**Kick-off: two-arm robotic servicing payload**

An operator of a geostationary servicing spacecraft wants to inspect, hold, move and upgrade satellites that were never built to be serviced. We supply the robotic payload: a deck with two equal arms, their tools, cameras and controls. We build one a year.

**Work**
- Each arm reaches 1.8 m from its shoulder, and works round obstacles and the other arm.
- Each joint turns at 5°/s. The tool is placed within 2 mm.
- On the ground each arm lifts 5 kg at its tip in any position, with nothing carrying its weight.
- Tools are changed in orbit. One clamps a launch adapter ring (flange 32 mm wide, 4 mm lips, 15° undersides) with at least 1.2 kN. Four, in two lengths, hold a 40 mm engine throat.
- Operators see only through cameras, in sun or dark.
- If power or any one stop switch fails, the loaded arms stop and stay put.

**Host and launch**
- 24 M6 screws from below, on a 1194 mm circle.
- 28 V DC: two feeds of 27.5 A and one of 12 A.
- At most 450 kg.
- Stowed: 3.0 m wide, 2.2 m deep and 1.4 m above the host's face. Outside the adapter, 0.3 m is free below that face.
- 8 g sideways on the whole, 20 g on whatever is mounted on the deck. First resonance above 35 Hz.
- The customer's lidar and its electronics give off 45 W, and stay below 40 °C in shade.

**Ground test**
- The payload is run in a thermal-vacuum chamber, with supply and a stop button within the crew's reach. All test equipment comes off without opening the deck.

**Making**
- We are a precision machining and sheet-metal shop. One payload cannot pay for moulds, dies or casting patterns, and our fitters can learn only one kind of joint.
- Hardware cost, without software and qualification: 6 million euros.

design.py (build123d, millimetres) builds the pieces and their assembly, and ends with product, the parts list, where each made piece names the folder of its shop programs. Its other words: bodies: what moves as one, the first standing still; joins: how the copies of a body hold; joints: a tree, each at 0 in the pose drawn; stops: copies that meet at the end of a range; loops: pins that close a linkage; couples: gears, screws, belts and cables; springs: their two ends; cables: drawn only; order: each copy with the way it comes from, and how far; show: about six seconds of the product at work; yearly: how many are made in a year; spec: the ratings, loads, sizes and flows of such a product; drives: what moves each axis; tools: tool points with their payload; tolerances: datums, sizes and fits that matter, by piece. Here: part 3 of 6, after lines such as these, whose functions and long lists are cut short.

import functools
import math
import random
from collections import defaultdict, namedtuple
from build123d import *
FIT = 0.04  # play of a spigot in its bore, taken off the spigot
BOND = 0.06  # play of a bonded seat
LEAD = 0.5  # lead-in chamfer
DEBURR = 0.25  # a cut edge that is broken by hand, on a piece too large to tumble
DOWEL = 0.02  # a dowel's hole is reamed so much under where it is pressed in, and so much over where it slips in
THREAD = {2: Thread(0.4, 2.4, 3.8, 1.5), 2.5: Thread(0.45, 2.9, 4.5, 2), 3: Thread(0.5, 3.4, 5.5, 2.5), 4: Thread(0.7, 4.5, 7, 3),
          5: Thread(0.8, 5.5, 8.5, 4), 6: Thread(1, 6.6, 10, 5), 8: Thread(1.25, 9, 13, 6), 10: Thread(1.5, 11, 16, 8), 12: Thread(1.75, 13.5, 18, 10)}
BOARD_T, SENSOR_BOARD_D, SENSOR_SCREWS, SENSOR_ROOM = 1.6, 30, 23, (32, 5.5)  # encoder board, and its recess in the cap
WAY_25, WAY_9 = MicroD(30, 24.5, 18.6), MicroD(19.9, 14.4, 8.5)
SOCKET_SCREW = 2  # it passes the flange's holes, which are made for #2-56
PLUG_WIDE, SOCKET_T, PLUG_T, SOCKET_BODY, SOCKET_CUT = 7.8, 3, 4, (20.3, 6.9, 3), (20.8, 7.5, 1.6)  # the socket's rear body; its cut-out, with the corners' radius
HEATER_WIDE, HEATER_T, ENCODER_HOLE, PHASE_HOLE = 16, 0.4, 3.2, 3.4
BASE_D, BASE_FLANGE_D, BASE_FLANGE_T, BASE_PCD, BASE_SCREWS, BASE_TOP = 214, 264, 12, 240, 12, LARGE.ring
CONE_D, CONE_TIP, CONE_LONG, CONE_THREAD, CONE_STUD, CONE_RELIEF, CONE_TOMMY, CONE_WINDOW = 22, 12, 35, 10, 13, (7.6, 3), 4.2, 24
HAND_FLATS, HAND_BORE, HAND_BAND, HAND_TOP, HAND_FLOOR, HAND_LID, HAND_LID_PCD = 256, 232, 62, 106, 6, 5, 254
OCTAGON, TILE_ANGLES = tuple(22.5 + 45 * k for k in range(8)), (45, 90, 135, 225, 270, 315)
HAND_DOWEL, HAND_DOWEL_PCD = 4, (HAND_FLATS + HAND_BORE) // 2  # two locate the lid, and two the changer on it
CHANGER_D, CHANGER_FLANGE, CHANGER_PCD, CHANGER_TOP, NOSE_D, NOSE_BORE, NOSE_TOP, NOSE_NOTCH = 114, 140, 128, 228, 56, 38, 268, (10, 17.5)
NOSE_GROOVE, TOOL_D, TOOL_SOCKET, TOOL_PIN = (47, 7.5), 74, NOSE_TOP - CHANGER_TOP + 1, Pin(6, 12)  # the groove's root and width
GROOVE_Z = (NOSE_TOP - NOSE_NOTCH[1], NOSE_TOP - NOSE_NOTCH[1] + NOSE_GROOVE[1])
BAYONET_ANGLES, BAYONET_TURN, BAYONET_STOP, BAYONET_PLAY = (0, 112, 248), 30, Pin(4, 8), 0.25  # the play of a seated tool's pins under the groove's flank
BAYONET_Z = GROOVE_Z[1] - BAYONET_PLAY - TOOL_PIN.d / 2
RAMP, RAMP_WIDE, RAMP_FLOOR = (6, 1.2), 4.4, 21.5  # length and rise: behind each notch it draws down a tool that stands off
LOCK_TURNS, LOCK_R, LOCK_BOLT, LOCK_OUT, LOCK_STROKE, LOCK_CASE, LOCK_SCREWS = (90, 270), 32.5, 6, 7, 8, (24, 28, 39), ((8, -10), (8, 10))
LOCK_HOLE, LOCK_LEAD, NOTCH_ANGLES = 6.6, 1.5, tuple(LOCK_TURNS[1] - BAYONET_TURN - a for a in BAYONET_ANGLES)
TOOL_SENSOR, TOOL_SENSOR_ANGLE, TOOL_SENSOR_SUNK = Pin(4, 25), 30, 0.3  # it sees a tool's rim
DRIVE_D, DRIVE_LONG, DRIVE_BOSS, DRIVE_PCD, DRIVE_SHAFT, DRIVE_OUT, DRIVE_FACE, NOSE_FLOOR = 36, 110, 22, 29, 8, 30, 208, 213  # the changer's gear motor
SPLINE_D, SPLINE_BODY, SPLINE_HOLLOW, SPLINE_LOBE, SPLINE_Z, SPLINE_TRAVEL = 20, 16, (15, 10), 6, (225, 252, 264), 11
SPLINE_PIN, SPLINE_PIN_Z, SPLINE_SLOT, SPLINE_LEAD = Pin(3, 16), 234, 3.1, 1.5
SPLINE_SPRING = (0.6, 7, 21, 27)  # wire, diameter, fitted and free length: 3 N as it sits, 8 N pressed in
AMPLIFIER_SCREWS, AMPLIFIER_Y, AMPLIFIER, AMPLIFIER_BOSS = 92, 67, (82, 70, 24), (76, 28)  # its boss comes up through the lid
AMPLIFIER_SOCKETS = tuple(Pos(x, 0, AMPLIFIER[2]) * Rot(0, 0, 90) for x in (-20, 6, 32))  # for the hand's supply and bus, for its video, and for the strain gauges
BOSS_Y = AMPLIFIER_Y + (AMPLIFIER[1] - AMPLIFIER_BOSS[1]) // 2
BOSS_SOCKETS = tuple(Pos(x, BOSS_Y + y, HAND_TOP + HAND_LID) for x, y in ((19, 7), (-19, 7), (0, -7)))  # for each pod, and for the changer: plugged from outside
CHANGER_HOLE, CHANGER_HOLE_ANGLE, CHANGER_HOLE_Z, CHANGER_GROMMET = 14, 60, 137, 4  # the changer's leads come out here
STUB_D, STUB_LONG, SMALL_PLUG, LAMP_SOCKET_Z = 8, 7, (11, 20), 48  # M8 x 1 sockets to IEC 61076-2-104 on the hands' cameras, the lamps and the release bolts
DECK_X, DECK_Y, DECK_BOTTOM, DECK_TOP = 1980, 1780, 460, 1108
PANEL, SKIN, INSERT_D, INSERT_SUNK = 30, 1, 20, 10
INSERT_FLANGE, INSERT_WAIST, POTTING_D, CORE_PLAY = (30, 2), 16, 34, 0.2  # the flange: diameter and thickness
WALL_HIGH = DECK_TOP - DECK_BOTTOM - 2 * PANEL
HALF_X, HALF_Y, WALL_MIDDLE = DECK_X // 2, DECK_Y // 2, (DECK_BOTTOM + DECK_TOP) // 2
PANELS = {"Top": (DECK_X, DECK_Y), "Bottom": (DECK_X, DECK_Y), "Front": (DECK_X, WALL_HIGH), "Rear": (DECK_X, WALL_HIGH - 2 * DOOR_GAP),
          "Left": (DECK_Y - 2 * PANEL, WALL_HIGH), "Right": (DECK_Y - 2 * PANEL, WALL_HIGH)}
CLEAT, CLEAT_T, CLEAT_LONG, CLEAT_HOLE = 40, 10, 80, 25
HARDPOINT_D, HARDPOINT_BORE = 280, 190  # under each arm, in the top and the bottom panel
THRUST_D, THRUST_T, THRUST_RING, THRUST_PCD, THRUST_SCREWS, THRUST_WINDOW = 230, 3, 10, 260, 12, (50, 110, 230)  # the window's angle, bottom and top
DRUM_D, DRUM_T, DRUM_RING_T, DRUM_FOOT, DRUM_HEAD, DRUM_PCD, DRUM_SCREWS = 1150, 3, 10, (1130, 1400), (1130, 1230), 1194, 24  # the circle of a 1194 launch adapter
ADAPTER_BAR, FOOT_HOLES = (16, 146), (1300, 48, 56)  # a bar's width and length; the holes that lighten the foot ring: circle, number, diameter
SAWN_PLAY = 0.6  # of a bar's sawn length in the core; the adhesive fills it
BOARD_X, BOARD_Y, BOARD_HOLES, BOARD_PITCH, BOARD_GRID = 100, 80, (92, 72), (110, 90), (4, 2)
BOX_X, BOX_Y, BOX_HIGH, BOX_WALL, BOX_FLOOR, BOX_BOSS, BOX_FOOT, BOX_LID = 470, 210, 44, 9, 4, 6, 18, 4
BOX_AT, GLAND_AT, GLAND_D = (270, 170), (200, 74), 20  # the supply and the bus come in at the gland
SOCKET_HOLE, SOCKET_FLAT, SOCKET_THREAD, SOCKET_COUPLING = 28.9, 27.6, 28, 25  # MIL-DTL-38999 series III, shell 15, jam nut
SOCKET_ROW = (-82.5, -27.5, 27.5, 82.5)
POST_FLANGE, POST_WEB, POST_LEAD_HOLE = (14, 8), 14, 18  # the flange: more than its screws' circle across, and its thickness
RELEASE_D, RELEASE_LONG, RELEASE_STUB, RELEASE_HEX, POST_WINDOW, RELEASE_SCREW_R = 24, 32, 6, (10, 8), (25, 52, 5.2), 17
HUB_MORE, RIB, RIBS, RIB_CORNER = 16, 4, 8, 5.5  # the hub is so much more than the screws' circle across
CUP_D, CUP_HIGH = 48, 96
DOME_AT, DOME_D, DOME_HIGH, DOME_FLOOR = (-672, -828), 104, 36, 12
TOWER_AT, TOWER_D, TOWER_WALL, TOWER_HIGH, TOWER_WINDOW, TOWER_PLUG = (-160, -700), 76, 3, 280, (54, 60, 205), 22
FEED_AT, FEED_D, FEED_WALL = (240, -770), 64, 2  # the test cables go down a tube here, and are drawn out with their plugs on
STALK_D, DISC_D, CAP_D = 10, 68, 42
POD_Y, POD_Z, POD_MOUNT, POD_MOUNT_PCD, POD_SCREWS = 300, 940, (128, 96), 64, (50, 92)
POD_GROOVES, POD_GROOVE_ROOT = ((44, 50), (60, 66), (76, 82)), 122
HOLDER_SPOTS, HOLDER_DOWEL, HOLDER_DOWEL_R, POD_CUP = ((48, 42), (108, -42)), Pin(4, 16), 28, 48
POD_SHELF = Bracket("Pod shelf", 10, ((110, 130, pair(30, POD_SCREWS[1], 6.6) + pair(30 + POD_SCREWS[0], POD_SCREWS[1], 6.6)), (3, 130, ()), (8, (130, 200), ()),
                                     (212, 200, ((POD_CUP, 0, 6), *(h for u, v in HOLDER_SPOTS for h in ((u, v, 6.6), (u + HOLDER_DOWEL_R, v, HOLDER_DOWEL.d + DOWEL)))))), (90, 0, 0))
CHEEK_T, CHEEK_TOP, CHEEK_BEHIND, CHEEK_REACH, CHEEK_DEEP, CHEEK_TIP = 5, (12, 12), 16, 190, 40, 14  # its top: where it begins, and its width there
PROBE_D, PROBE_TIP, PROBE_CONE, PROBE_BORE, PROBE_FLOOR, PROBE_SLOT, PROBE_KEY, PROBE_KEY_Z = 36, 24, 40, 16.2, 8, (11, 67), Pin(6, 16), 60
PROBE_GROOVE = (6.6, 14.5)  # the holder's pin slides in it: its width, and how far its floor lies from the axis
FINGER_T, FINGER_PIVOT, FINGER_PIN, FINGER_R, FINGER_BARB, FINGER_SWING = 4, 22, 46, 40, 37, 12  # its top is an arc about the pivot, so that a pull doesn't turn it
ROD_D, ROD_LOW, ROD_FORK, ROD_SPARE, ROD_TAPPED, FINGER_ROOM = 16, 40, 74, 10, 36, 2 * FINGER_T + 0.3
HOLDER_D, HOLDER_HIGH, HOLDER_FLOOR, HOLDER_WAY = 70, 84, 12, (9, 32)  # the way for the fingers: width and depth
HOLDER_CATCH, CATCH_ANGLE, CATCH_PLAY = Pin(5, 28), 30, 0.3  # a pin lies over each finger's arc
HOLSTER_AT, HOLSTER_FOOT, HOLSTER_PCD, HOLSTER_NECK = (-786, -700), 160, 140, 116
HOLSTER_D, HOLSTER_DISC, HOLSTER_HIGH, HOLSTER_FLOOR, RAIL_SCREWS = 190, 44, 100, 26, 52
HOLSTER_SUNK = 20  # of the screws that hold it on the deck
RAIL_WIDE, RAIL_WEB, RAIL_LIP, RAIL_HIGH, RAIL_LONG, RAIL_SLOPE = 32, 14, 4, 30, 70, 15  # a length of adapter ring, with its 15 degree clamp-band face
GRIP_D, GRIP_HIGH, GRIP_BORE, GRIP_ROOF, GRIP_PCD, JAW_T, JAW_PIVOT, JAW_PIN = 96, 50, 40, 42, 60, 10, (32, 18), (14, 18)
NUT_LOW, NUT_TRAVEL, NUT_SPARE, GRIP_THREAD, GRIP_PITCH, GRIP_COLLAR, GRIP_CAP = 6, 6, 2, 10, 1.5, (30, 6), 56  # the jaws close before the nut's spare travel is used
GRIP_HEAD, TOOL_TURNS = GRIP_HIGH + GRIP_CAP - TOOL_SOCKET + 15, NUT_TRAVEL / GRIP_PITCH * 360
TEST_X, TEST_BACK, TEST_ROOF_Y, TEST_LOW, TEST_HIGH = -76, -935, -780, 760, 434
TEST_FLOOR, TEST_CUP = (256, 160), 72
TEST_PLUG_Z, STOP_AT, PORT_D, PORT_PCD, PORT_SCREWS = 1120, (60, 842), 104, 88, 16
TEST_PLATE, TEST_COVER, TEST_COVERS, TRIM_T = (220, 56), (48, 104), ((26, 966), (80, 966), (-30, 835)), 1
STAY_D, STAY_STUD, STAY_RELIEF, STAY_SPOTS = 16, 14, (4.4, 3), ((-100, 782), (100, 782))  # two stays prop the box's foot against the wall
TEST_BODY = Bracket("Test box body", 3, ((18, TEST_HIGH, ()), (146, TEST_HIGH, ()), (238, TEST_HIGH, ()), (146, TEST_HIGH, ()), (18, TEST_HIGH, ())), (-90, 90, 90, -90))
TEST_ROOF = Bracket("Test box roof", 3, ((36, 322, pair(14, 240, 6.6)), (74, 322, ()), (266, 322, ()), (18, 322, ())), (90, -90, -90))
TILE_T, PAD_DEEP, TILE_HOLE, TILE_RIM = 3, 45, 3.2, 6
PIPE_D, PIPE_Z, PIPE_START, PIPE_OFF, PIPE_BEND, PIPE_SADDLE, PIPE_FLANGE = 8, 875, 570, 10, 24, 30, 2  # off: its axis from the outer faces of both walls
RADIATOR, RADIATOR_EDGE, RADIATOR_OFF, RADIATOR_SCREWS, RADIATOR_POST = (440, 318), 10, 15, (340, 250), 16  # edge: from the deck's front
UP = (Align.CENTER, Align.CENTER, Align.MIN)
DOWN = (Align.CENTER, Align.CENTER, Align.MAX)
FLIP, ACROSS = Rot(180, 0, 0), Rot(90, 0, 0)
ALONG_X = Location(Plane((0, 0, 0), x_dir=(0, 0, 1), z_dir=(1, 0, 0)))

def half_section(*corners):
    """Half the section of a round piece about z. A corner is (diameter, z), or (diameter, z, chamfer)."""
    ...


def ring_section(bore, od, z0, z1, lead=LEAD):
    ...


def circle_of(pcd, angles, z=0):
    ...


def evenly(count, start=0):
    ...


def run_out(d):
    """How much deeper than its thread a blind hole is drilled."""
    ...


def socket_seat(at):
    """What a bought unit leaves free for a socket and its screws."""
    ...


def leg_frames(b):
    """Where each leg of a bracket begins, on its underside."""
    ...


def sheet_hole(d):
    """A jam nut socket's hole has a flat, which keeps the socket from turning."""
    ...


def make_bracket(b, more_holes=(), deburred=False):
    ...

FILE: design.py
def make_hand_lid():
    with BuildPart() as lid:
        with BuildSketch():
            RegularPolygon(HAND_FLATS / 2 + 2, 8, major_radius=False, rotation=OCTAGON[0])
            with Locations(*[Rot(0, 0, a) * Pos(HAND_FLATS / 2 + 2, y) for a in TILE_ANGLES for y in (-32, -16, 0, 16, 32)]):
                Rectangle(12, 6, mode=Mode.SUBTRACT)  # lacing notches for the blanket's ties
            Circle(30, mode=Mode.SUBTRACT)
            for pcd, angles, d in ((HAND_LID_PCD, OCTAGON, THREAD[4].clear), (CHANGER_PCD, evenly(6, 30), 4),
                                   (HAND_DOWEL_PCD, (0, 180), HAND_DOWEL + DOWEL), (CHANGER_PCD, (0, 180), HAND_DOWEL - DOWEL)):
                with Locations(*circle_of(pcd, angles)):
                    Circle(d / 2, mode=Mode.SUBTRACT)
            with Locations(*[Pos(0, AMPLIFIER_Y) * c for c in circle_of(AMPLIFIER_SCREWS, (0, 180))]):
                Circle(3 / 2, mode=Mode.SUBTRACT)
            with Locations((0, BOSS_Y)):
                RectangleRounded(*(size + 1 for size in AMPLIFIER_BOSS), 5.5, mode=Mode.SUBTRACT)
        extrude(amount=HAND_LID)
    return lid.part


def can_frame():
    return Pos(0, AMPLIFIER_Y, HAND_TOP) * FLIP


def can_sockets():
    return [*AMPLIFIER_SOCKETS, *(can_frame().inverse() * at for at in BOSS_SOCKETS)]


def make_hand_electronics():
    """Bridge amplifier, motor driver and video link in one can, under the lid."""
    long, wide, high = AMPLIFIER
    with BuildPart() as can:
        with BuildSketch():
            RectangleRounded(AMPLIFIER_SCREWS + 12, wide, 5)
            with Locations(*circle_of(AMPLIFIER_SCREWS, (0, 180))):
                Circle(THREAD[3].clear / 2, mode=Mode.SUBTRACT)
        extrude(amount=3)
        with BuildSketch():
            RectangleRounded(long, wide, 5)
        extrude(amount=high)
        with BuildSketch():
            with Locations((0, AMPLIFIER_Y - BOSS_Y)):
                RectangleRounded(*AMPLIFIER_BOSS, 5)
        extrude(amount=-HAND_LID)
        for at in can_sockets():
            add(socket_seat(at), mode=Mode.SUBTRACT)
    return can.part


def bayonet_stops():
    """The inner ends of the pins that end the bayonet's turn; a tool's pin meets one with the edge of its chamfer."""
    edge = Vector(NOSE_GROOVE[0] / 2 + 0.5 + TOOL_PIN.d / 10, TOOL_PIN.d / 2)
    beyond = math.degrees(math.atan2(edge.Y, edge.X) + math.asin(BAYONET_STOP.d / 2 / edge.length))
    return [Rot(0, 0, a + BAYONET_TURN + beyond) * Pos(NOSE_BORE / 2 + 0.5, 0, BAYONET_Z) * ALONG_X for a in NOTCH_ANGLES]


def bayonet_ramp():
    """The slot whose upper flank is the ramp: x runs round the nose from a notch's middle, and y along the tool."""
    (long, rise), foot = RAMP, Vector(NOSE_NOTCH[0] / 2 + RAMP[0], GROOVE_Z[1])
    up = Vector(-long, rise).normalized()
    end = foot + up.rotate(Axis.Z, 90) * RAMP_WIDE / 2
    with BuildSketch() as slot:
        SlotCenterPoint(end + up * long, end - up, RAMP_WIDE)
    return slot.sketch


def changer_hole(r):
    return Rot(0, 0, CHANGER_HOLE_ANGLE) * Pos(r, 0, CHANGER_HOLE_Z) * ALONG_X


def tool_sensor_frame():
    return circle_of(2 * LOCK_R, [TOOL_SENSOR_ANGLE], CHANGER_TOP - TOOL_SENSOR_SUNK)[0]


def make_tool_sensor():
    with BuildPart() as sensor:
        Cylinder(TOOL_SENSOR.d / 2, TOOL_SENSOR.long, align=DOWN)
    return sensor.part


def make_changer_body():
    """Its nose centres a tool, and holds it by a bayonet."""
    low, root, (z0, z1) = HAND_TOP + HAND_LID, NOSE_GROOVE[0], GROOVE_Z
    with BuildPart() as body:
        revolve(half_section((CHANGER_D - 6, low, LEAD), (CHANGER_FLANGE, low, LEAD), (CHANGER_FLANGE, low + 5, LEAD), (CHANGER_D, low + 5), (CHANGER_D, CHANGER_TOP, 3),
                             (NOSE_D, CHANGER_TOP), (NOSE_D, z0), (root, z0), (root, z1), (NOSE_D, z1), (NOSE_D, NOSE_TOP, 3), (NOSE_BORE, NOSE_TOP, 1),
                             (NOSE_BORE, NOSE_FLOOR), (DRIVE_BOSS + FIT, NOSE_FLOOR), (DRIVE_BOSS + FIT, DRIVE_FACE, LEAD), (CHANGER_D - 6, DRIVE_FACE)), Axis.Z)
        with Locations(*circle_of((NOSE_D + NOSE_BORE) / 2, NOTCH_ANGLES, NOSE_TOP)):
            Box(16, *NOSE_NOTCH, align=DOWN, mode=Mode.SUBTRACT)
        for angle in NOTCH_ANGLES:
            extrude(Rot(0, 0, angle) * (Plane.YZ.offset(RAMP_FLOOR) * bayonet_ramp()), amount=NOSE_D / 2 - RAMP_FLOOR + 1, mode=Mode.SUBTRACT)
        with Locations(changer_hole(CHANGER_D / 2)):
            Cylinder(CHANGER_HOLE / 2, 2 * CHANGER_GROMMET, align=DOWN, mode=Mode.SUBTRACT)
        with Locations(tool_sensor_frame()):
            Hole((TOOL_SENSOR.d + FIT) / 2, TOOL_SENSOR.long)
        with Locations(*[at * Pos(0, 0, -2) for at in bayonet_stops()]):
            Cylinder((BAYONET_STOP.d - DOWEL) / 2, BAYONET_STOP.long, align=UP, mode=Mode.SUBTRACT)
        with Locations(*circle_of(CHANGER_PCD, (0, 180), low)):
            Cylinder((HAND_DOWEL + DOWEL) / 2, 5, align=UP, mode=Mode.SUBTRACT)
        with Locations(*circle_of(CHANGER_PCD, evenly(6, 30), low)):
            Cylinder(THREAD[4].clear / 2, 5, align=UP, mode=Mode.SUBTRACT)
        with Locations(*circle_of(DRIVE_PCD, evenly(4, 45), DRIVE_FACE)):
            Cylinder(THREAD[3].clear / 2, NOSE_FLOOR - DRIVE_FACE, align=UP, mode=Mode.SUBTRACT)
        with Locations(*circle_of(2 * LOCK_R, LOCK_TURNS, CHANGER_TOP)):
            Hole((LOCK_BOLT + DOWEL) / 2, CHANGER_TOP - DRIVE_FACE)
            with Locations(*LOCK_SCREWS):
                Hole(THREAD[3].clear / 2, CHANGER_TOP - DRIVE_FACE)
    return body.part


def make_lock_solenoid():
    with BuildPart() as case:
        Box(*LOCK_CASE, align=DOWN)
        revolve(half_section((0, 0), (0, -24 - LOCK_STROKE), (10.2, -24 - LOCK_STROKE), (10.2, -4), (LOCK_BOLT + 0.2, -4), (LOCK_BOLT + 0.2, 0)), Axis.Z, mode=Mode.SUBTRACT)
        with Locations(*LOCK_SCREWS):
            Cylinder(3 / 2, 6, align=DOWN, mode=Mode.SUBTRACT)
    return case.part


def make_lock_bolt():
    """Drawn without current: its spring holds it out, so that a tool stays on when the power fails."""
    d, tip = LOCK_BOLT - DOWEL, CHANGER_TOP - DRIVE_FACE + LOCK_OUT
    with BuildPart() as bolt:
        revolve(half_section((0, -24), (10, -24, LEAD), (10, -4), (d, -4), (d, tip, LOCK_LEAD), (0, tip)), Axis.Z)
    return bolt.part


def make_changer_heater():
    with BuildPart() as foil:
        with BuildSketch(Plane.XY.offset(CHANGER_TOP - 62)):
            Circle(CHANGER_D / 2 + HEATER_T)
            Circle(CHANGER_D / 2 + BOND / 2, mode=Mode.SUBTRACT)
        extrude(amount=34)
    return foil.part


def make_tool_motor():
    with BuildPart() as motor:
        revolve(half_section((0, -DRIVE_LONG), (DRIVE_D - 0.4, -DRIVE_LONG, 1), (DRIVE_D - 0.4, -40), (DRIVE_D, -40), (DRIVE_D, 0, 0.3), (DRIVE_BOSS, 0), (DRIVE_BOSS, 2.5, 0.3),
                             (DRIVE_SHAFT + 0.2, 2.5), (DRIVE_SHAFT + 0.2, -10), (0, -10)), Axis.Z)
        with Locations(*circle_of(DRIVE_PCD, evenly(4, 45))):
            Cylinder(3 / 2, 7, align=DOWN, mode=Mode.SUBTRACT)
    return motor.part


def make_tool_motor_shaft():
    with BuildPart() as shaft:
        revolve(half_section((0, -9.8), (DRIVE_SHAFT - FIT, -9.8), (DRIVE_SHAFT - FIT, DRIVE_OUT, LEAD), (0, DRIVE_OUT)), Axis.Z)
        with Locations(Pos(0, 0, SPLINE_PIN_Z - DRIVE_FACE) * ALONG_X):
            Hole((SPLINE_PIN.d - DOWEL) / 2, DRIVE_SHAFT)
    return shaft.part


def three_lobes(play=0):
    """Three round lobes, with a hollow arc from each to the next."""
    reach, (far, hollow) = (SPLINE_D - SPLINE_LOBE) / 2, SPLINE_HOLLOW
    lobe, ends = SPLINE_LOBE / 2 + play, []
    for side in (-60, 60):
        ends.append(Vector(reach, 0) + (Vector(far, 0).rotate(Axis.Z, side) - Vector(reach, 0)).normalized() * lobe)
    with BuildSketch() as lobes:
        with BuildLine():
            for angle in evenly(3):
                a, b, c = (p.rotate(Axis.Z, angle) for p in (*ends, ends[0].rotate(Axis.Z, 120)))
                ThreePointArc(a, Vector(reach + lobe, 0).rotate(Axis.Z, angle), b)
                RadiusArc(b, c, hollow - play)
        make_face()
    return lobes.sketch


def spline_slot():
    """x runs along the spline."""
    with BuildSketch() as slot:
        SlotCenterPoint((SPLINE_PIN_Z + SPLINE_TRAVEL / 2, 0), (SPLINE_PIN_Z, 0), SPLINE_SLOT)
    return slot.sketch


def make_drive_spline():
    """The three-lobed male spline that works a tool. It slides on the motor's shaft, driven by the cross pin in its slot."""
    (low, neck, top), seat = SPLINE_Z, DRIVE_FACE + DRIVE_OUT + SPLINE_SPRING[2]
    with BuildPart() as spline:
        revolve(half_section((0, seat), (DRIVE_SHAFT, seat), (DRIVE_SHAFT, low, LEAD), (SPLINE_BODY, low, LEAD), (SPLINE_BODY, neck - 3), (SPLINE_D + 1, neck - 3),
                             (SPLINE_D + 1, top, SPLINE_LEAD + 0.5), (0, top)), Axis.Z)
        with BuildSketch(Plane.XY.offset(neck)):
            Circle(SPLINE_D)
            add(three_lobes(), mode=Mode.SUBTRACT)
        extrude(amount=top - neck, mode=Mode.SUBTRACT)
        extrude(ALONG_X * spline_slot(), amount=SPLINE_D, both=True, mode=Mode.SUBTRACT)
    return spline.part


def make_spline_spring():
    wire, d, fitted, _ = SPLINE_SPRING
    with BuildPart() as spring:
        Cylinder(d / 2, fitted, align=UP)
        Cylinder(d / 2 - wire, fitted, align=UP, mode=Mode.SUBTRACT)
    return spring.part


def tool_pins(rim):
    """The inner ends of a tool's bayonet pins."""
    return [Rot(0, 0, a) * Pos(NOSE_GROOVE[0] / 2 + 0.5, 0, rim + CHANGER_TOP - BAYONET_Z) * ALONG_X for a in BAYONET_ANGLES]


def tool_holes(rim):
    """What is drilled in every tool's socket: for its pins, and for the changer's bolts."""
    with BuildPart() as holes:
        with Locations(*tool_pins(rim)):
            Cylinder((TOOL_PIN.d - DOWEL) / 2, TOOL_D / 2, align=UP)
        with Locations(*circle_of(2 * LOCK_R, (0, 180), rim)):
            Cylinder(LOCK_HOLE / 2, LOCK_OUT + 2, align=DOWN)
    return holes.part


# ================================================================ the deck
def adapter_seats(z=0):
    return circle_of(DRUM_PCD, evenly(DRUM_SCREWS, 180 / DRUM_SCREWS), z)

def panel_outline(panel, core):
    """A panel's outline with the holes for its inserts; the core has room for the hardpoints and the heat pipe, and the skins have holes for their screws."""
    with BuildSketch() as outline:
        Rectangle(*PANELS[panel])
        with Locations(*INSERTS[panel]):
            Circle(((POTTING_D if core else INSERT_D) + CORE_PLAY) / 2, mode=Mode.SUBTRACT)
        for at, h in LOCK_SEATS if panel == "Top" else ():
            with Locations(at):
                Circle((h.d + CORE_PLAY if core else POST_LEAD_HOLE) / 2, mode=Mode.SUBTRACT)
                with Locations(*circle_of(h.pcd, evenly(4, 45))):
                    Circle(THREAD[6].clear / 2, mode=Mode.SUBTRACT)
        if panel == "Bottom":
            with Locations(*adapter_seats()):
                if core:
                    Rectangle(ADAPTER_BAR[0] + CORE_PLAY, ADAPTER_BAR[1] + SAWN_PLAY, mode=Mode.SUBTRACT)
                else:
                    Circle(THREAD[6].clear / 2, mode=Mode.SUBTRACT)
        if panel == "Front" and core:
            with Locations((PIPE_START - CORE_PLAY, PIPE_Z - WALL_MIDDLE)):
                Rectangle(HALF_X, PIPE_SADDLE + CORE_PLAY, align=(Align.MIN, Align.CENTER), mode=Mode.SUBTRACT)
        for at, d in OPENINGS[panel]:
            with Locations(at):
                Circle(d / 2, mode=Mode.SUBTRACT)
        for root in ROOTS.values() if panel in ("Top", "Bottom") else ():
            with Locations(Pos(*spot_on(PANEL_AT[panel], root))):
                if core or panel == "Top":
                    Circle(HARDPOINT_D / 2 + CORE_PLAY if core else HARDPOINT_BORE / 2, mode=Mode.SUBTRACT)
                with Locations(*circle_of(THRUST_PCD, evenly(THRUST_SCREWS))):
                    Circle(THREAD[6].clear / 2, mode=Mode.SUBTRACT)
                if panel == "Top":
                    with Locations(*circle_of(BASE_PCD, (*evenly(BASE_SCREWS, 15), 90, 270))):
                        Circle(THREAD[8].clear / 2, mode=Mode.SUBTRACT)
    return outline.sketch


def make_skin(panel):
    with BuildPart() as skin:
        extrude(panel_outline(panel, core=False), amount=SKIN)
    return skin.part


def make_core(panel):
    """The honeycomb's cells aren't drawn."""
    with BuildPart() as core:
        extrude(panel_outline(panel, core=True), amount=PANEL - 2 * SKIN)
    return core.part


def spool_corners(play=0):
    """An insert's outside, from skin to skin."""
    (flange, t), top = INSERT_FLANGE, PANEL - SKIN
    return [(d + play, z) for d, z in ((flange, SKIN), (flange, SKIN + t), (INSERT_WAIST, SKIN + t), (INSERT_WAIST, top - t), (flange, top - t), (flange, top))]


def insert_section(*bore):
    """bore: its corners, from the top down."""
    return half_section((INSERT_D, 0, 0.3), (INSERT_D, SKIN), *spool_corners(), (INSERT_D, PANEL - SKIN), (INSERT_D, PANEL, 0.3), *bore)


def make_plain_insert():
    clear, head = THREAD[6].clear, THREAD[6].head + 1
    with BuildPart() as insert:
        revolve(insert_section((head, PANEL), (head, PANEL - INSERT_SUNK), (clear, PANEL - INSERT_SUNK), (clear, 0)), Axis.Z)
    return insert.part


def make_tapped_insert():
    with BuildPart() as insert:
        revolve(insert_section((6, PANEL), (6, 0)), Axis.Z)
    return insert.part


def make_potting():
    with BuildPart() as resin:
        revolve(half_section((POTTING_D, PANEL - SKIN), (POTTING_D, SKIN), *spool_corners(BOND)), Axis.Z)
    return resin.part


def make_lock_hardpoint(h):
    """A hub that is tapped for a launch lock; under an arm's lock, ribs lead from it to a rim."""
    hub, high = h.pcd + HUB_MORE, PANEL - 2 * SKIN
    with BuildPart() as wheel:
        revolve(ring_section(POST_LEAD_HOLE, h.d, 0, high), Axis.Z)
        if h.d > hub:
            with BuildSketch() as pockets:
                Circle(h.d / 2 - RIB)
                Circle(hub / 2, mode=Mode.SUBTRACT)
                for angle in evenly(RIBS)[:RIBS // 2]:
                    Rectangle(h.d, RIB, rotation=angle, mode=Mode.SUBTRACT)
                fillet(pockets.vertices(), RIB_CORNER)
            extrude(amount=high, mode=Mode.SUBTRACT)
        with Locations(*circle_of(h.pcd, evenly(4, 45))):
            Hole(6 / 2, PANEL)
    return wheel.part


def make_adapter_hardpoint():
    wide, long = ADAPTER_BAR
    with BuildPart() as bar:
        Box(wide, long, PANEL - 2 * SKIN)
        Hole(6 / 2, PANEL)
    return bar.part


def make_feed_tube():
    with BuildPart() as tube:
        revolve(half_section((FEED_D - 2 * FEED_WALL, 0), (FEED_D, 0), (FEED_D, DECK_TOP - DECK_BOTTOM), (FEED_D - 2 * FEED_WALL, DECK_TOP - DECK_BOTTOM)), Axis.Z)
    return tube.part


def make_heat_pipe():
    """In the front panel's frame: its saddle lies between the skins, and its flange along the right wall."""
    level, turn, inner = PANEL - PIPE_OFF, HALF_X + PIPE_OFF - PIPE_BEND, PANEL - PIPE_OFF - PIPE_BEND
    end = PANEL - RADIATOR_EDGE - RADIATOR[0]
    with BuildPart() as pipe:
        with BuildLine(Plane.XZ) as path:
            FilletPolyline((PIPE_START, level), (HALF_X + PIPE_OFF, level), (HALF_X + PIPE_OFF, end), radius=PIPE_BEND)
        with BuildSketch(Plane(path.line @ 0, z_dir=path.line % 0)):
            Circle(PIPE_D / 2)
        sweep()
        with Locations((PIPE_START, 0, SKIN)):
            Box(turn - PIPE_START, PIPE_SADDLE, PANEL - 2 * SKIN, align=(Align.MIN, Align.CENTER, Align.MIN))
        with Locations((HALF_X + RADIATOR_OFF, 0, inner)):
            Box(PIPE_FLANGE, PIPE_SADDLE, inner - end, align=(Align.MAX, Align.CENTER, Align.MAX))
    return pipe.part


def radiator_screws(z=0):
    return [p * Pos(0, 0, z) for p in GridLocations(*RADIATOR_SCREWS, 2, 2).local_locations]


def make_radiator():
    with BuildPart() as plate:
        with BuildSketch():
            RectangleRounded(*RADIATOR, 6)
            with Locations(*radiator_screws()):
                Circle(THREAD[6].clear / 2, mode=Mode.SUBTRACT)
        extrude(amount=TILE_T)
        chamfer([edge for face in plate.faces().filter_by(Axis.Z) for edge in face.outer_wire().edges()], DEBURR)
    return plate.part


def make_radiator_post():
    with BuildPart() as post:
        revolve(half_section((THREAD[6].clear, 0), (RADIATOR_POST, 0, LEAD), (RADIATOR_POST, RADIATOR_OFF, LEAD), (THREAD[6].clear, RADIATOR_OFF)), Axis.Z)
    return post.part


def make_hardpoint():
    with BuildPart() as ring:
        revolve(ring_section(HARDPOINT_BORE, HARDPOINT_D, 0, PANEL - 2 * SKIN), Axis.Z)
        with Locations(*circle_of(BASE_PCD, evenly(BASE_SCREWS, 15))):
            Hole(8 / 2, PANEL)
        with Locations(*circle_of(BASE_PCD, (0, 180))):
            Hole((8 - DOWEL) / 2, PANEL)
        with Locations(*circle_of(THRUST_PCD, evenly(THRUST_SCREWS))):
            Hole(6 / 2, PANEL)
    return ring.part


def make_thrust_tube():
    """The arm's flat cables come in by its window."""
    angle, low, top = THRUST_WINDOW
    with BuildPart() as tube:
        with BuildSketch():
            Circle(THRUST_D / 2)
            Circle(THRUST_D / 2 - THRUST_T, mode=Mode.SUBTRACT)
        extrude(amount=WALL_HIGH - 2 * THRUST_RING)
        with Locations(Rot(0, 0, -90 - angle / 2) * Pos(0, 0, low)):
            Cylinder(THRUST_D, top - low, angle, align=None, mode=Mode.SUBTRACT)
    return tube.part


def make_thrust_ring():
    with BuildPart() as ring:
        with BuildSketch():
            Circle(HARDPOINT_D / 2)
            Circle(THRUST_D / 2 - 2 * THRUST_T - 2, mode=Mode.SUBTRACT)
            with PolarLocations(THRUST_PCD / 2, THRUST_SCREWS):
                Circle(THREAD[6].clear / 2, mode=Mode.SUBTRACT)
        extrude(amount=THRUST_RING)
    return ring.part


def make_cleat():
    """Bonded to one panel by its back, and screwed to the next."""
    with BuildPart() as cleat:
        with BuildSketch(Plane.XZ):
            Polygon((0, 0), (CLEAT, 0), (CLEAT, CLEAT_T), (CLEAT_T, CLEAT_T), (CLEAT_T, CLEAT), (0, CLEAT), align=None)
        extrude(amount=CLEAT_LONG / 2, both=True)
        with Locations((CLEAT_HOLE, 0, 0)):
            Hole(6 / 2, CLEAT_T)
    return cleat.part


def make_drum_shell():
    with BuildPart() as shell:
        with BuildSketch():
            Circle(DRUM_D / 2)
            Circle(DRUM_D / 2 - DRUM_T, mode=Mode.SUBTRACT)
        extrude(amount=DECK_BOTTOM - 2 * DRUM_RING_T)
    return shell.part


def make_drum_ring(size, screw):
    """The head ring is screwed up to the deck, and the foot ring down to the chamber's platform."""
    pcd, count, d = FOOT_HOLES
    with BuildPart() as ring:
        with BuildSketch():
            Circle(size[1] / 2)
            Circle(size[0] / 2, mode=Mode.SUBTRACT)
            with Locations(*adapter_seats()):
                Circle(THREAD[screw].clear / 2, mode=Mode.SUBTRACT)
            if size is DRUM_FOOT:
                with PolarLocations(pcd / 2, count):
                    Circle(d / 2, mode=Mode.SUBTRACT)
        extrude(amount=DRUM_RING_T)
        if size is DRUM_FOOT:
            chamfer(ring.edges().filter_by(GeomType.CIRCLE).filter_by(lambda e: round(2 * e.radius) in (size[1], d)), DEBURR)
    return ring.part


# ================================================================ the drive boxes
def board_spots():
    return [(p.position.X, p.position.Y) for p in GridLocations(*BOARD_PITCH, *BOARD_GRID).local_locations]


def board_holes():
    return [(x * BOARD_HOLES[0] / 2, y * BOARD_HOLES[1] / 2) for x in (-1, 1) for y in (-1, 1)]


def box_feet():
    return [(x * (BOX_X / 2 - 30), y * (BOX_Y + BOX_FOOT) / 2) for x in (-1, 1) for y in (-1, 1)]


def box_lid_screws():
    return [(x * (BOX_X / 2 - 20), y * (BOX_Y - BOX_WALL) / 2) for x in (-1, 0, 1) for y in (-1, 1)]


def make_drive_box():
    """The boards lie on five ribs, which carry their heat into the floor."""
    with BuildPart() as box:
        with BuildSketch():
            RectangleRounded(BOX_X, BOX_Y + 2 * BOX_FOOT, 8)
        extrude(amount=BOX_BOSS)
        with BuildSketch():
            RectangleRounded(BOX_X, BOX_Y, 8)
        extrude(amount=BOX_HIGH)
        with BuildSketch(Plane.XY.offset(BOX_FLOOR + BOX_BOSS)):
            RectangleRounded(BOX_X - 2 * BOX_WALL, BOX_Y - 2 * BOX_WALL, 8.5)
        extrude(amount=BOX_HIGH, mode=Mode.SUBTRACT)
        with BuildSketch(Plane.XY.offset(BOX_FLOOR)):
            with GridLocations(BOARD_PITCH[0], 0, BOARD_GRID[0], 1):
                RectangleRounded(BOARD_HOLES[0] - 8, BOX_Y - 2 * BOX_WALL, 8.5)
        extrude(amount=BOX_BOSS, mode=Mode.SUBTRACT)
        with Locations(*box_feet()):
            Hole(THREAD[6].clear / 2, BOX_BOSS)
        with Locations(*board_spots()):
            with Locations(*board_holes()):
                Hole(3 / 2, BOX_FLOOR + BOX_BOSS)
        with Locations(*[(x, y, BOX_HIGH) for x, y in box_lid_screws()]):
            Cylinder(4 / 2, 10 + run_out(4), align=DOWN, mode=Mode.SUBTRACT)
    return box.part


def make_drive_box_lid():
    with BuildPart() as lid:
        with BuildSketch():
            RectangleRounded(BOX_X, BOX_Y, 8)
            with Locations(*box_lid_screws()):
                Circle(THREAD[4].clear / 2, mode=Mode.SUBTRACT)
            with Locations(GLAND_AT):
                Circle(GLAND_D / 2, mode=Mode.SUBTRACT)
            with Locations(*board_spots()):  # a socket over each board
                RectangleRounded(*SOCKET_CUT, mode=Mode.SUBTRACT)
                with GridLocations(WAY_25.screws, 0, 2, 1):
                    Circle(SOCKET_SCREW / 2, mode=Mode.SUBTRACT)
        extrude(amount=BOX_LID)
    return lid.part


def make_board():
    """The servo board and the power board share their outline."""
    with BuildPart() as board:
        with BuildSketch():
            RectangleRounded(BOARD_X, BOARD_Y, 3)
            with Locations(*board_holes()):
                Circle(3.2 / 2, mode=Mode.SUBTRACT)
        extrude(amount=BOARD_T)
    return board.part


# ================================================================ what stands on the deck
def post_screws(post):
    return circle_of(post.pcd, evenly(4, 45), POST_FLANGE[1])


def post_window(post):
    """x runs along the post."""
    wide, high, corner = POST_WINDOW
    with BuildSketch() as window:
        with Locations((post.high - POST_WEB - high / 2, 0)):
            RectangleRounded(high, wide, corner)
    return window.sketch


def release_side(r):
    """A frame half way down a release bolt, so far behind its axis; z runs outward."""
    return Pos(0, r, -RELEASE_LONG / 2) * Rot(math.copysign(90, -r), 0, 0)


def make_post(post):
    """A launch lock: a cone seats in its top, and the release bolt in its bore holds that down. One screw keeps the bolt's case in, and from turning."""
    d, high, (more, flange), bore, flank = post.d, post.high, POST_FLANGE, RELEASE_D + 0.2, (CONE_D - CONE_TIP) / 2 + 1
    with BuildPart() as piece:
        revolve(half_section((bore, 0, LEAD), (post.pcd + more, 0, LEAD), (post.pcd + more, flange, 1), (d - 6, flange), (d - 6, high, 1), (CONE_D, high), (CONE_D - 2 * flank, high - flank),
                             (THREAD[6].clear, high - flank), (THREAD[6].clear, high - POST_WEB), (bore, high - POST_WEB)), Axis.Z)
        extrude(Plane((0, 0, 0), x_dir=Z, z_dir=Y) * post_window(post), amount=d / 2, mode=Mode.SUBTRACT)
        with Locations(Pos(0, 0, high - POST_WEB) * release_side(-RELEASE_SCREW_R)):
            Cylinder(7.5 / 2, d / 2, align=UP, mode=Mode.SUBTRACT)
            Cylinder(THREAD[4].clear / 2, RELEASE_SCREW_R, align=DOWN, mode=Mode.SUBTRACT)
        with Locations(*post_screws(post)):
            Hole(THREAD[6].clear / 2, flange)
    return piece.part


def make_release_bolt():
    """Drawn released: its bolt has sprung back out of the cone. The hexagon at its tail runs the bolt in again."""
    flats, long = RELEASE_HEX
    with BuildPart() as unit:
        revolve(half_section((0, -RELEASE_LONG), (RELEASE_D, -RELEASE_LONG, 1), (RELEASE_D, 0, LEAD), (6, 0), (6, RELEASE_STUB, 0.6), (0, RELEASE_STUB)), Axis.Z)
        with BuildSketch(Plane.XY.offset(-RELEASE_LONG)):
            RegularPolygon(flats / 2, 6, major_radius=False, rotation=30)
        extrude(amount=-long)
        with Locations(release_side(RELEASE_D / 2) * Pos(0, 0, -2)):
            Cylinder(STUB_D / 2, STUB_LONG + 2, align=UP)
        with Locations(release_side(-RELEASE_D / 2)):
            Cylinder(4 / 2, 7, align=DOWN, mode=Mode.SUBTRACT)
    return unit.part


def make_hanging_cup():
    """It gives the small blanket under a shelf its shape."""
    d, high = CUP_D, CUP_HIGH
    with BuildPart() as piece:
        revolve(half_section((THREAD[6].clear, 0), (d, 0, LEAD), (d, 10, 1), (d - 6, 10), (d - 6, high, 1), (d - 12, high), (24, high - 12), (24, 10), (THREAD[6].clear, 10)), Axis.Z)
    return piece.part


def make_dome():
    """A low cover by the holster; its screw is sunk in its top."""
    clear, head = THREAD[6].clear, THREAD[6].head + 1
    with BuildPart() as dome:
        revolve(half_section((clear, 0), (DOME_D, 0, LEAD), (DOME_D, 12), (24, DOME_HIGH), (head, DOME_HIGH), (head, DOME_FLOOR), (clear, DOME_FLOOR)), Axis.Z)
    return dome.part


def make_tower():
    wide, low, top = TOWER_WINDOW
    with BuildPart() as tower:
        with BuildSketch():
            Circle(TOWER_D / 2)
            Circle(TOWER_D / 2 - TOWER_WALL, mode=Mode.SUBTRACT)
        extrude(amount=TOWER_HIGH - 16)
        with BuildSketch(Plane.XZ):
            with Locations((0, (low + top) / 2)):
                SlotOverall(top - low, wide, rotation=90)
        extrude(amount=TOWER_D, mode=Mode.SUBTRACT)
    return tower.part


def make_tower_end():
    """Foot and cap of the tower."""
    bore = TOWER_D - 2 * TOWER_WALL - 0.2
    with BuildPart() as end:
        revolve(half_section((THREAD[6].clear, 0), (TOWER_D + 8, 0, 1), (TOWER_D + 8, 8, 1), (bore, 8), (bore, 8 + TOWER_PLUG, 1), (bore - 10, 8 + TOWER_PLUG), (bore - 10, 10),
                             (THREAD[6].clear, 10)), Axis.Z)
    return end.part


def make_stalk(long):
    with BuildPart() as stalk:
        Cylinder(STALK_D / 2, long, align=UP)
        Cylinder(6 / 2, 14 + run_out(6), align=UP, mode=Mode.SUBTRACT)
    return stalk.part


def make_stalk_end(d):
    with BuildPart() as end:
        revolve(half_section((STALK_D + 0.1, -22), (22, -22, 1), (26, -4), (d, 0), (d, 4, 1), (0, 4), (0, 0), (STALK_D + 0.1, 0)), Axis.Z)
    return end.part


def make_pod_mount():
    """Stands the pod's shelf off the blanket: screwed to the wall through its floor, and tapped for the shelf."""
    d, long = POD_MOUNT
    with BuildPart() as mount:
        grooves = [c for z0, z1 in POD_GROOVES for c in ((d, z0), (POD_GROOVE_ROOT, z0), (POD_GROOVE_ROOT, z1), (d, z1))]
        revolve(half_section((20, 0, LEAD), (d, 0, 1), *grooves, (d, long, 1), (84, long, LEAD), (84, 10), (20, 10)), Axis.Z)
        with Locations(*circle_of(POD_MOUNT_PCD, evenly(4))):
            Hole(THREAD[6].clear / 2, 10)
        with Locations((0, 0, long)):
            with GridLocations(*POD_SCREWS, 2, 2):
                Cylinder(6 / 2, 14 + run_out(6), align=DOWN, mode=Mode.SUBTRACT)
    return mount.part


def make_shelf_cheek():
    """x runs down the wall from the shelf's top edge, and y out from the mount's face."""
    (top, narrow), upright, flare = CHEEK_TOP, POD_SHELF.legs[0][0], leg_frames(POD_SHELF)[2].position
    under, front, low = flare.X, flare.Z - 0.5, flare.X + CHEEK_DEEP
    with BuildPart() as cheek:
        with BuildSketch():
            Polygon((top, 0), (upright, -CHEEK_BEHIND), (under + CHEEK_DEEP / 2, -CHEEK_BEHIND), (low, CHEEK_BEHIND), (low, front), (under + CHEEK_TIP, CHEEK_REACH), (under, CHEEK_REACH),
                    (under, front), (upright, front), (top, narrow), align=None)
        extrude(amount=CHEEK_T)
    return cheek.part


def finger_slot(low, top):
    """x runs along the probe."""
    with BuildSketch() as slot:
        with Locations(((low + top) / 2, 0)):
            SlotOverall(top - low, FINGER_ROOM)
    return slot.sketch


def key_groove():
    """x runs along the probe; the groove runs out at its tip."""
    with BuildSketch() as groove:
        SlotCenterPoint((PROBE_KEY_Z / 2, 0), (PROBE_KEY_Z + 1, 0), PROBE_GROOVE[0])
    return groove.sketch


def make_probe(long):
    """The body of a docking probe; the cap that the changer's nose enters is screwed on its top."""
    roof = long - GRIP_CAP
    with BuildPart() as probe:
        revolve(half_section((0, 0), (PROBE_TIP, 0, 2), (PROBE_D, PROBE_CONE), (PROBE_D, roof - 34), (TOOL_D, roof - 15), (TOOL_D, roof, LEAD), (PROBE_BORE, roof),
                             (PROBE_BORE, PROBE_FLOOR), (0, PROBE_FLOOR)), Axis.Z)
        extrude(ALONG_X * finger_slot(*PROBE_SLOT), amount=PROBE_D, both=True, mode=Mode.SUBTRACT)
        for z, d in ((FINGER_PIVOT, 5 - DOWEL), (FINGER_PIN, THREAD[4].clear)):  # the pivot, and the way in for the rod's pin
            with Locations(Pos(0, 0, z) * ACROSS):
                Hole(d / 2, PROBE_D)
        extrude(Plane((0, PROBE_GROOVE[1], 0), x_dir=Z, z_dir=Y) * key_groove(), amount=PROBE_D / 2, mode=Mode.SUBTRACT)
        with Locations(*circle_of(GRIP_PCD, evenly(6, 30), roof)):
            Cylinder(4 / 2, 10 + run_out(4), align=DOWN, mode=Mode.SUBTRACT)
    return probe.part


def rod_top(long):
    return long - GRIP_CAP - ROD_SPARE


def make_probe_rod(long):
    """The screw's nut. The fingers lie in its fork, and keep it from turning."""
    with BuildPart() as rod:
        with Locations((0, 0, ROD_LOW)):
            Cylinder(ROD_D / 2, rod_top(long) - ROD_LOW, align=UP)
        with Locations((0, 0, rod_top(long))):
            Cylinder(GRIP_THREAD / 2, ROD_TAPPED, align=DOWN, mode=Mode.SUBTRACT)
        extrude(ALONG_X * finger_slot(ROD_LOW - FINGER_ROOM, ROD_FORK), amount=ROD_D, both=True, mode=Mode.SUBTRACT)
        with Locations(Pos(0, 0, FINGER_PIN) * ACROSS):
            Hole((4 - DOWEL) / 2, ROD_D)
    return rod.part


def finger_track():
    """The ends of a finger's slot, from its pivot: where the rod's pin stands with the finger out, and with it in."""
    arm = FINGER_PIN - FINGER_PIVOT
    return Vector(0, arm), Vector(0, arm - NUT_TRAVEL).rotate(Axis.Z, -FINGER_SWING)


def make_probe_finger():
    """In its own plane, about its pivot."""
    barb, crown, back = (Vector(0, FINGER_R).rotate(Axis.Z, a) for a in (-FINGER_BARB, 0, 8))
    out, shut = finger_track()
    with BuildPart() as finger:
        with BuildSketch():
            with BuildLine():
                Polyline(back, (back.X, -5), (3, -5), barb)
                ThreePointArc(barb, crown, back)
            make_face()
            Circle(5.1 / 2, mode=Mode.SUBTRACT)
            SlotCenterPoint((out + shut) / 2, out, 4.1, mode=Mode.SUBTRACT)
        extrude(amount=FINGER_T)
    return finger.part


def catch_frames():
    """The middle of each pin that a finger reaches under; z runs along the pin."""
    reach = Vector(0, FINGER_R + CATCH_PLAY + HOLDER_CATCH.d / 2).rotate(Axis.Z, CATCH_ANGLE)
    return [Pos(side * reach.X, 0, HOLDER_FLOOR + FINGER_PIVOT + reach.Y) * ACROSS for side in (-1, 1)]


def make_probe_holder():
    """A pin in its wall keeps a probe from turning while the bayonet is closed; the probe's own fingers hold it under two more."""
    bore = PROBE_D + 0.3
    with BuildPart() as holder:
        revolve(half_section((6, 0), (HOLDER_D, 0, 1), (HOLDER_D, HOLDER_HIGH, 1), (bore, HOLDER_HIGH, 3), (bore, HOLDER_FLOOR + PROBE_CONE), (PROBE_TIP + 0.3, HOLDER_FLOOR),
                             (6, HOLDER_FLOOR)), Axis.Z)
        with Locations((0, 0, HOLDER_HIGH)):
            Box(HOLDER_D + 2, *HOLDER_WAY, align=DOWN, mode=Mode.SUBTRACT)
        with Locations(Pos(0, 0, HOLDER_FLOOR + PROBE_KEY_Z) * Rot(-90, 0, 0)):
            Cylinder((PROBE_KEY.d - DOWEL) / 2, HOLDER_D, align=UP, mode=Mode.SUBTRACT)
        with Locations(*catch_frames()):
            Hole((HOLDER_CATCH.d - DOWEL) / 2, HOLDER_D)
        with Locations((HOLDER_DOWEL_R, 0, 0)):
            Cylinder((HOLDER_DOWEL.d - DOWEL) / 2, HOLDER_DOWEL.long - POD_SHELF.t, align=UP, mode=Mode.SUBTRACT)
    return holder.part


def make_holster():
    bore = GRIP_D + 0.4
    with BuildPart() as holster:
        revolve(half_section((0, 0), (HOLSTER_FOOT, 0, LEAD), (HOLSTER_FOOT, HOLSTER_DISC - 16), (HOLSTER_D, HOLSTER_DISC - 4), (HOLSTER_D, HOLSTER_DISC, LEAD),
                             (HOLSTER_NECK, HOLSTER_DISC), (HOLSTER_NECK, HOLSTER_HIGH, 1), (bore, HOLSTER_HIGH, 4), (bore, HOLSTER_FLOOR), (0, HOLSTER_FLOOR)), Axis.Z)
        with Locations(*[c * FLIP for c in circle_of(RAIL_SCREWS, (90, 270))]):
            CounterBoreHole(THREAD[6].clear / 2, 11 / 2, INSERT_SUNK, HOLSTER_FLOOR)
        with Locations(*circle_of(HOLSTER_PCD, evenly(4), HOLSTER_DISC)):
            CounterBoreHole(THREAD[6].clear / 2, 11 / 2, HOLSTER_SUNK, HOLSTER_DISC)
    return holster.part


# ================================================================ the ring gripper; z = 0 is its palm
def rail_under(x):
    """Height of the rail's sloping underside."""
    return -RAIL_LIP - (RAIL_WIDE / 2 - x) * math.tan(math.radians(RAIL_SLOPE))


def make_rail():
    """The stowed gripper holds on to this; its flange has the 15 degree face of a launch adapter ring."""
    half = [(RAIL_WIDE / 2, 0), (RAIL_WIDE / 2, -RAIL_LIP), (RAIL_WEB / 2, rail_under(RAIL_WEB / 2)), (RAIL_WEB / 2, -RAIL_HIGH)]
    with BuildPart() as rail:
        with BuildSketch(Plane.XZ) as section:
            Polygon(*[(-x, z) for x, z in half], *half[::-1], align=None)
            fillet(section.vertices().filter_by(lambda v: abs(v.Y - half[2][1]) < 0.01), 5.2)
        extrude(amount=RAIL_LONG / 2, both=True)
        with Locations(*circle_of(RAIL_SCREWS, (90, 270), -RAIL_HIGH)):
            Cylinder(6 / 2, 16 + run_out(6), align=UP, mode=Mode.SUBTRACT)
    return rail.part


def make_gripper_body():
    with BuildPart() as body:
        revolve(half_section((GRIP_BORE, 0, LEAD), (GRIP_D, 0, 1), (GRIP_D, GRIP_HIGH, 1), (GRIP_THREAD + 2.1, GRIP_HIGH), (GRIP_THREAD + 2.1, GRIP_ROOF), (GRIP_BORE, GRIP_ROOF)), Axis.Z)
        Box(GRIP_D, JAW_T + 0.3, JAW_PIVOT[1] + 14, align=UP, mode=Mode.SUBTRACT)
        with Locations(*[Pos(x * JAW_PIVOT[0], 0, JAW_PIVOT[1]) * Rot(90, 0, 0) for x in (-1, 1)]):
            Hole((6 - DOWEL) / 2, GRIP_D)
        with Locations(*circle_of(GRIP_PCD, evenly(6, 30), GRIP_HIGH)):
            Cylinder(4 / 2, 10 + run_out(4), align=DOWN, mode=Mode.SUBTRACT)
    return body.part


def make_gripper_cap():
    """Holds the screw's collar, and takes the changer's nose."""
    collar, thick = GRIP_COLLAR
    with BuildPart() as cap:
        revolve(half_section((collar + 0.4, 0), (TOOL_D, 0, LEAD), (TOOL_D, GRIP_CAP, LEAD), (NOSE_D + 0.2, GRIP_CAP, LEAD), (NOSE_D + 0.2, GRIP_CAP - TOOL_SOCKET),
                             (collar - 3.9, GRIP_CAP - TOOL_SOCKET), (collar - 3.9, thick + 0.2), (collar + 0.4, thick + 0.2)), Axis.Z)
        add(tool_holes(GRIP_CAP), mode=Mode.SUBTRACT)
        with Locations(*circle_of(GRIP_PCD, evenly(6, 30), GRIP_CAP)):
            CounterBoreHole(THREAD[4].clear / 2, 7.5 / 2, GRIP_CAP - 10, GRIP_CAP)
    return cap.part


def make_gripper_screw():
    """Self-locking; the changer's spline enters its chamfered head. The probes have the same screw and cap."""
    collar, thick = GRIP_COLLAR
    top, low = GRIP_HEAD, JAW_PIN[1] - 6
    with BuildPart() as screw:
        revolve(half_section((0, low), (GRIP_THREAD, low, 1.2), (GRIP_THREAD, GRIP_ROOF - 3), (GRIP_THREAD - 2.4, GRIP_ROOF - 3), (GRIP_THREAD - 2.4, GRIP_ROOF + 1),
                             (GRIP_THREAD + 2, GRIP_ROOF + 1), (GRIP_THREAD + 2, GRIP_HIGH), (collar, GRIP_HIGH, 0.3), (collar, GRIP_HIGH + thick, 0.3), (collar - 4, GRIP_HIGH + thick),
                             (collar - 4, top, LEAD), (SPLINE_D + 2.4, top), (SPLINE_D - 0.6, top - SPLINE_LEAD), (0, top - SPLINE_LEAD)), Axis.Z)
        extrude(Plane.XY.offset(top) * three_lobes(0.2), amount=-12, mode=Mode.SUBTRACT)
    return screw.part


def make_gripper_nut():
    top = GRIP_ROOF - NUT_SPARE
    with BuildPart() as nut:
        revolve(half_section((GRIP_THREAD, NUT_LOW), (GRIP_BORE - 0.1, NUT_LOW, LEAD), (GRIP_BORE - 0.1, top, LEAD), (GRIP_THREAD, top)), Axis.Z)
        with BuildSketch(Plane.XY.offset(NUT_LOW)):
            with Locations((-JAW_PIN[0] - 8, 0), (JAW_PIN[0] + 8, 0)):
                RectangleRounded(30, JAW_T + 0.3, 3.2)
        extrude(amount=JAW_PIN[1] + 12 - NUT_LOW, mode=Mode.SUBTRACT)
        with Locations(*[Pos(x * JAW_PIN[0], 0, JAW_PIN[1]) * Rot(90, 0, 0) for x in (-1, 1)]):
            Hole((4 - DOWEL) / 2, GRIP_BORE)
    return nut.part


def make_jaw():
    """A bell crank, in its own plane: the nut's pin runs in its fork, and its hook draws the ring's flange onto the palm."""
    (px, pz), (nx, _), edge, tip = JAW_PIVOT, JAW_PIN, RAIL_WIDE / 2 + 1.5, RAIL_WIDE / 2 - 4
    with BuildPart() as jaw:
        with BuildSketch() as outline:
            Polygon((nx - 3.5, pz + 5.5), (nx - 3.5, pz - 5.5), (edge + 6, pz - 7), (edge + 6, 4), (edge, 0), (edge, rail_under(edge)), (tip, rail_under(tip)), (tip, rail_under(tip) - 5),
                    (edge + 9, -14), (px + 7, pz - 4), (px + 7, pz + 7), (px - 6, pz + 7), align=None)
            fillet(outline.vertices().filter_by(lambda v: edge - 0.01 < v.X < edge + 7 and abs(v.Y) > 1), 1.6)  # no notch for the quench
            with Locations((px, pz)):
                Circle(6.1 / 2, mode=Mode.SUBTRACT)
            with Locations((nx - 3, pz)):
                SlotCenterToCenter(7, 4.2, mode=Mode.SUBTRACT)
        extrude(amount=JAW_T)
    return jaw.part


# ================================================================ the test box
def test_panel_holes():
    """(leg, along, across, diameter) of the holes in the box's back panel."""
    middle, level = TEST_BODY.legs[2][0] / 2, TEST_LOW + TEST_HIGH / 2
    x, z = STOP_AT
    return [*((2, middle + u, TEST_PLUG_Z - level, SOCKET_HOLE) for u in SOCKET_ROW), (2, middle + x, z - level, 36), *((2, middle + u, v - level, THREAD[6].clear) for u, v in STAY_SPOTS),
            *((2, middle + x + p.position.X, z - level + p.position.Y, 3) for p in circle_of(PORT_PCD, evenly(PORT_SCREWS)))]


def make_test_box_body():
    return make_bracket(TEST_BODY, test_panel_holes(), deburred=True)


def make_test_box_roof():
    return make_bracket(TEST_ROOF, deburred=True)


def make_test_box_floor():
    with BuildPart() as floor:
        with BuildSketch():
            RectangleRounded(*TEST_FLOOR, 4)
            with Locations((TEST_CUP, 0)):
                Circle(THREAD[6].clear / 2, mode=Mode.SUBTRACT)
        extrude(amount=TEST_BODY.t)
    return floor.part


def make_port_cover():
    with BuildPart() as cover:
        with BuildSketch():
            Circle(PORT_D / 2)
            Circle(22.4 / 2, mode=Mode.SUBTRACT)  # IEC 60947-5-1 mounting hole
            with PolarLocations(PORT_PCD / 2, PORT_SCREWS):
                Circle(THREAD[3].clear / 2, mode=Mode.SUBTRACT)
        extrude(amount=TEST_BODY.t)
    return cover.part


def make_stop_button():
    with BuildPart() as button:
        revolve(half_section((0, -30), (20, -30), (20, -10), (22, -10), (22, 0), (29, 0), (29, 8, 1), (18, 8), (18, 20), (32, 20, 1), (32, 32, 5), (0, 32)), Axis.Z)
    return button.part


def make_connector_plate():
    with BuildPart() as plate:
        with BuildSketch():
            RectangleRounded(*TEST_PLATE, 3)
            with Locations(*[(u, 0) for u in SOCKET_ROW]):
                add(sheet_hole(SOCKET_HOLE), mode=Mode.SUBTRACT)
        extrude(amount=TRIM_T)
    return plate.part


def make_test_cover():
    with BuildPart() as cover:
        with BuildSketch():
            RectangleRounded(*TEST_COVER, 3)
        extrude(amount=TRIM_T)
    return cover.part


def make_stay():
    """Screwed into the wall from outside with a tommy bar."""
    (relief, neck), long = STAY_RELIEF, -HALF_Y - TEST_BACK
    with BuildPart() as stay:
        revolve(half_section((0, -STAY_STUD), (6, -STAY_STUD, 0.8), (6, -neck), (relief, -neck), (relief, 0), (STAY_D, 0, LEAD), (STAY_D, long, LEAD), (6, long),
                             (6, long - 15 - run_out(6)), (0, long - 15 - run_out(6))), Axis.Z)
        with Locations(Pos(0, 0, 20) * ALONG_X):
            Hole(CONE_TOMMY / 2, STAY_D)
    return stay.part


def make_test_socket():
    with BuildPart() as socket:
        revolve(half_section((0, -16), (22, -16), (22, -11), (SOCKET_THREAD, -11), (SOCKET_THREAD, 0), (41, 0), (41, 3, 1), (SOCKET_COUPLING, 3), (SOCKET_COUPLING, 14), (0, 14)), Axis.Z)
        with Locations((SOCKET_FLAT - SOCKET_HOLE / 2 - 0.2, 0, 0)):
            Box(10, SOCKET_THREAD, 16, align=(Align.MIN, Align.CENTER, Align.MAX), mode=Mode.SUBTRACT)
    return socket.part


def make_test_plug():
    with BuildPart() as plug:
        revolve(half_section((SOCKET_COUPLING, 4), (32.5, 4, 1), (32.5, 26, 1), (24, 26), (24, 52), (12, 68), (0, 68), (0, 14), (SOCKET_COUPLING, 14)), Axis.Z)
    return plug.part


def make_nut(d, flats, high):
    with BuildPart() as nut:
        with BuildSketch():
            RegularPolygon(flats / 2, 6, major_radius=False)
            Circle(d / 2, mode=Mode.SUBTRACT)
        extrude(amount=high)
    return nut.part


def make_grommet(hole, t):
    with BuildPart() as grommet:
        revolve(half_section((hole - 4, -2), (hole + 1.6, -2, 0.6), (hole + 1.6, 0), (hole, 0), (hole, t), (hole + 4, t), (hole + 4, t + 2, 1), (hole - 4, t + 2)), Axis.Z)
    return grommet.part


def make_bush(d):
    with BuildPart() as bush:
        revolve(ring_section(d - 6, d - BOND, 0, PANEL), Axis.Z)
    return bush.part


# ================================================================ where everything stands, what holds it, and the order of assembly
PLACES, PIECES, BODIES = defaultdict(list), {}, {"deck": []}
JOINS, JOINTS, COUPLES, LOOPS, STOPS, DRIVES, CABLES, TOOLS, GROUPS, SPRINGS = ([] for _ in range(10))
ALU, STRONG_ALU, SHEET, STAINLESS = "aluminium 6061-T6", "aluminium 7075-T6", "aluminium 5052-H32", "stainless steel 303"
TITANIUM = "titanium grade 2"  # yields at 275 MPa
STRONG_TITANIUM = "titanium grade 5"  # Ti-6Al-4V, yields at about 830 MPa
FILM = "fabric"  # blankets: layers of metallised polyimide film on glass cloth
GOLD, SILVER, BLACK_FILM, BLACK, AMBER_TAPE = "gold", "silver", "black plastic", "black paint", "#e0a414 plastic"
X, Y, Z = Vector(1, 0, 0), Vector(0, 1, 0), Vector(0, 0, 1)


def point(at, *local):
    return [round(v, 3) for v in (at * Pos(*local)).position]


def way(at, local):
    return [round(v, 6) for v in (at * Pos(local)).position - at.position]


def made(name, material, finish, **more):
    PIECES[name] = {"folder": name.lower().replace(" ", "_"), "material": material, "finish": finish, **more}
    return name


def bought(name, what, material=None, finish=None, grams=None, **more):
    PIECES[name] = {k: v for k, v in dict(bought=what, material=material, finish=finish, grams=grams, **more).items() if v}
    return name

def put(name, at, body="deck"):
    """Places a copy of the piece, and gives the copy's name."""
    PLACES[name].append(at)
    BODIES.setdefault(body, []).append(copy := f"{name}-{len(PLACES[name])}")
    return copy


def screws(d, length, places, body="deck"):
    """Class 12.9, each set with a vacuum-grade thread lock."""
    return [put(bought(f"Screw M{d}x{length}", f"ISO4762 M{d}x{length}"), at, body) for at in places]


def pin(d, length, at, body="deck"):
    return put(bought(f"Dowel {d}x{length}", f"ISO2338 {d}x{length}"), at, body)


def hard_pin(d, length, at, body):
    what = f"hardened dowel pin {d} m6 x {length}, steel, ISO 8734"
    return put(bought(f"Hardened pin {d}x{length}", what, "hardened steel, 60 HRC", "ground steel", round(0.0061 * d * d * length, 1)), at, body)


def join(how, one, *others):
    JOINS.extend([one, other, how] for other in others)


def step(copies, at=None, local=Z, travel=60):
    copies = [copies] if isinstance(copies, str) else list(copies)
    return {"put": copies, "from": way(at, local), "travel": travel} if at else {"put": copies}


def group(name, steps):
    GROUPS.append({"group": name, "steps": steps})
    return "@" + name


def thread(d, start, end, pitch=None, male=False):
    return {"male": male, "d": d, "pitch": pitch or THREAD[d].pitch, "from": list(start), "to": list(end)}


def lay_cable_wrap(count, at, body):
    wrap = put(bought(f"Cable wrap {count}", f"self-fusing silicone tape, wound round {count} flat cables, with two collars", "silicone", "black rubber", 1), at, body)
    return {"put": [wrap], "in_place": "wound"}
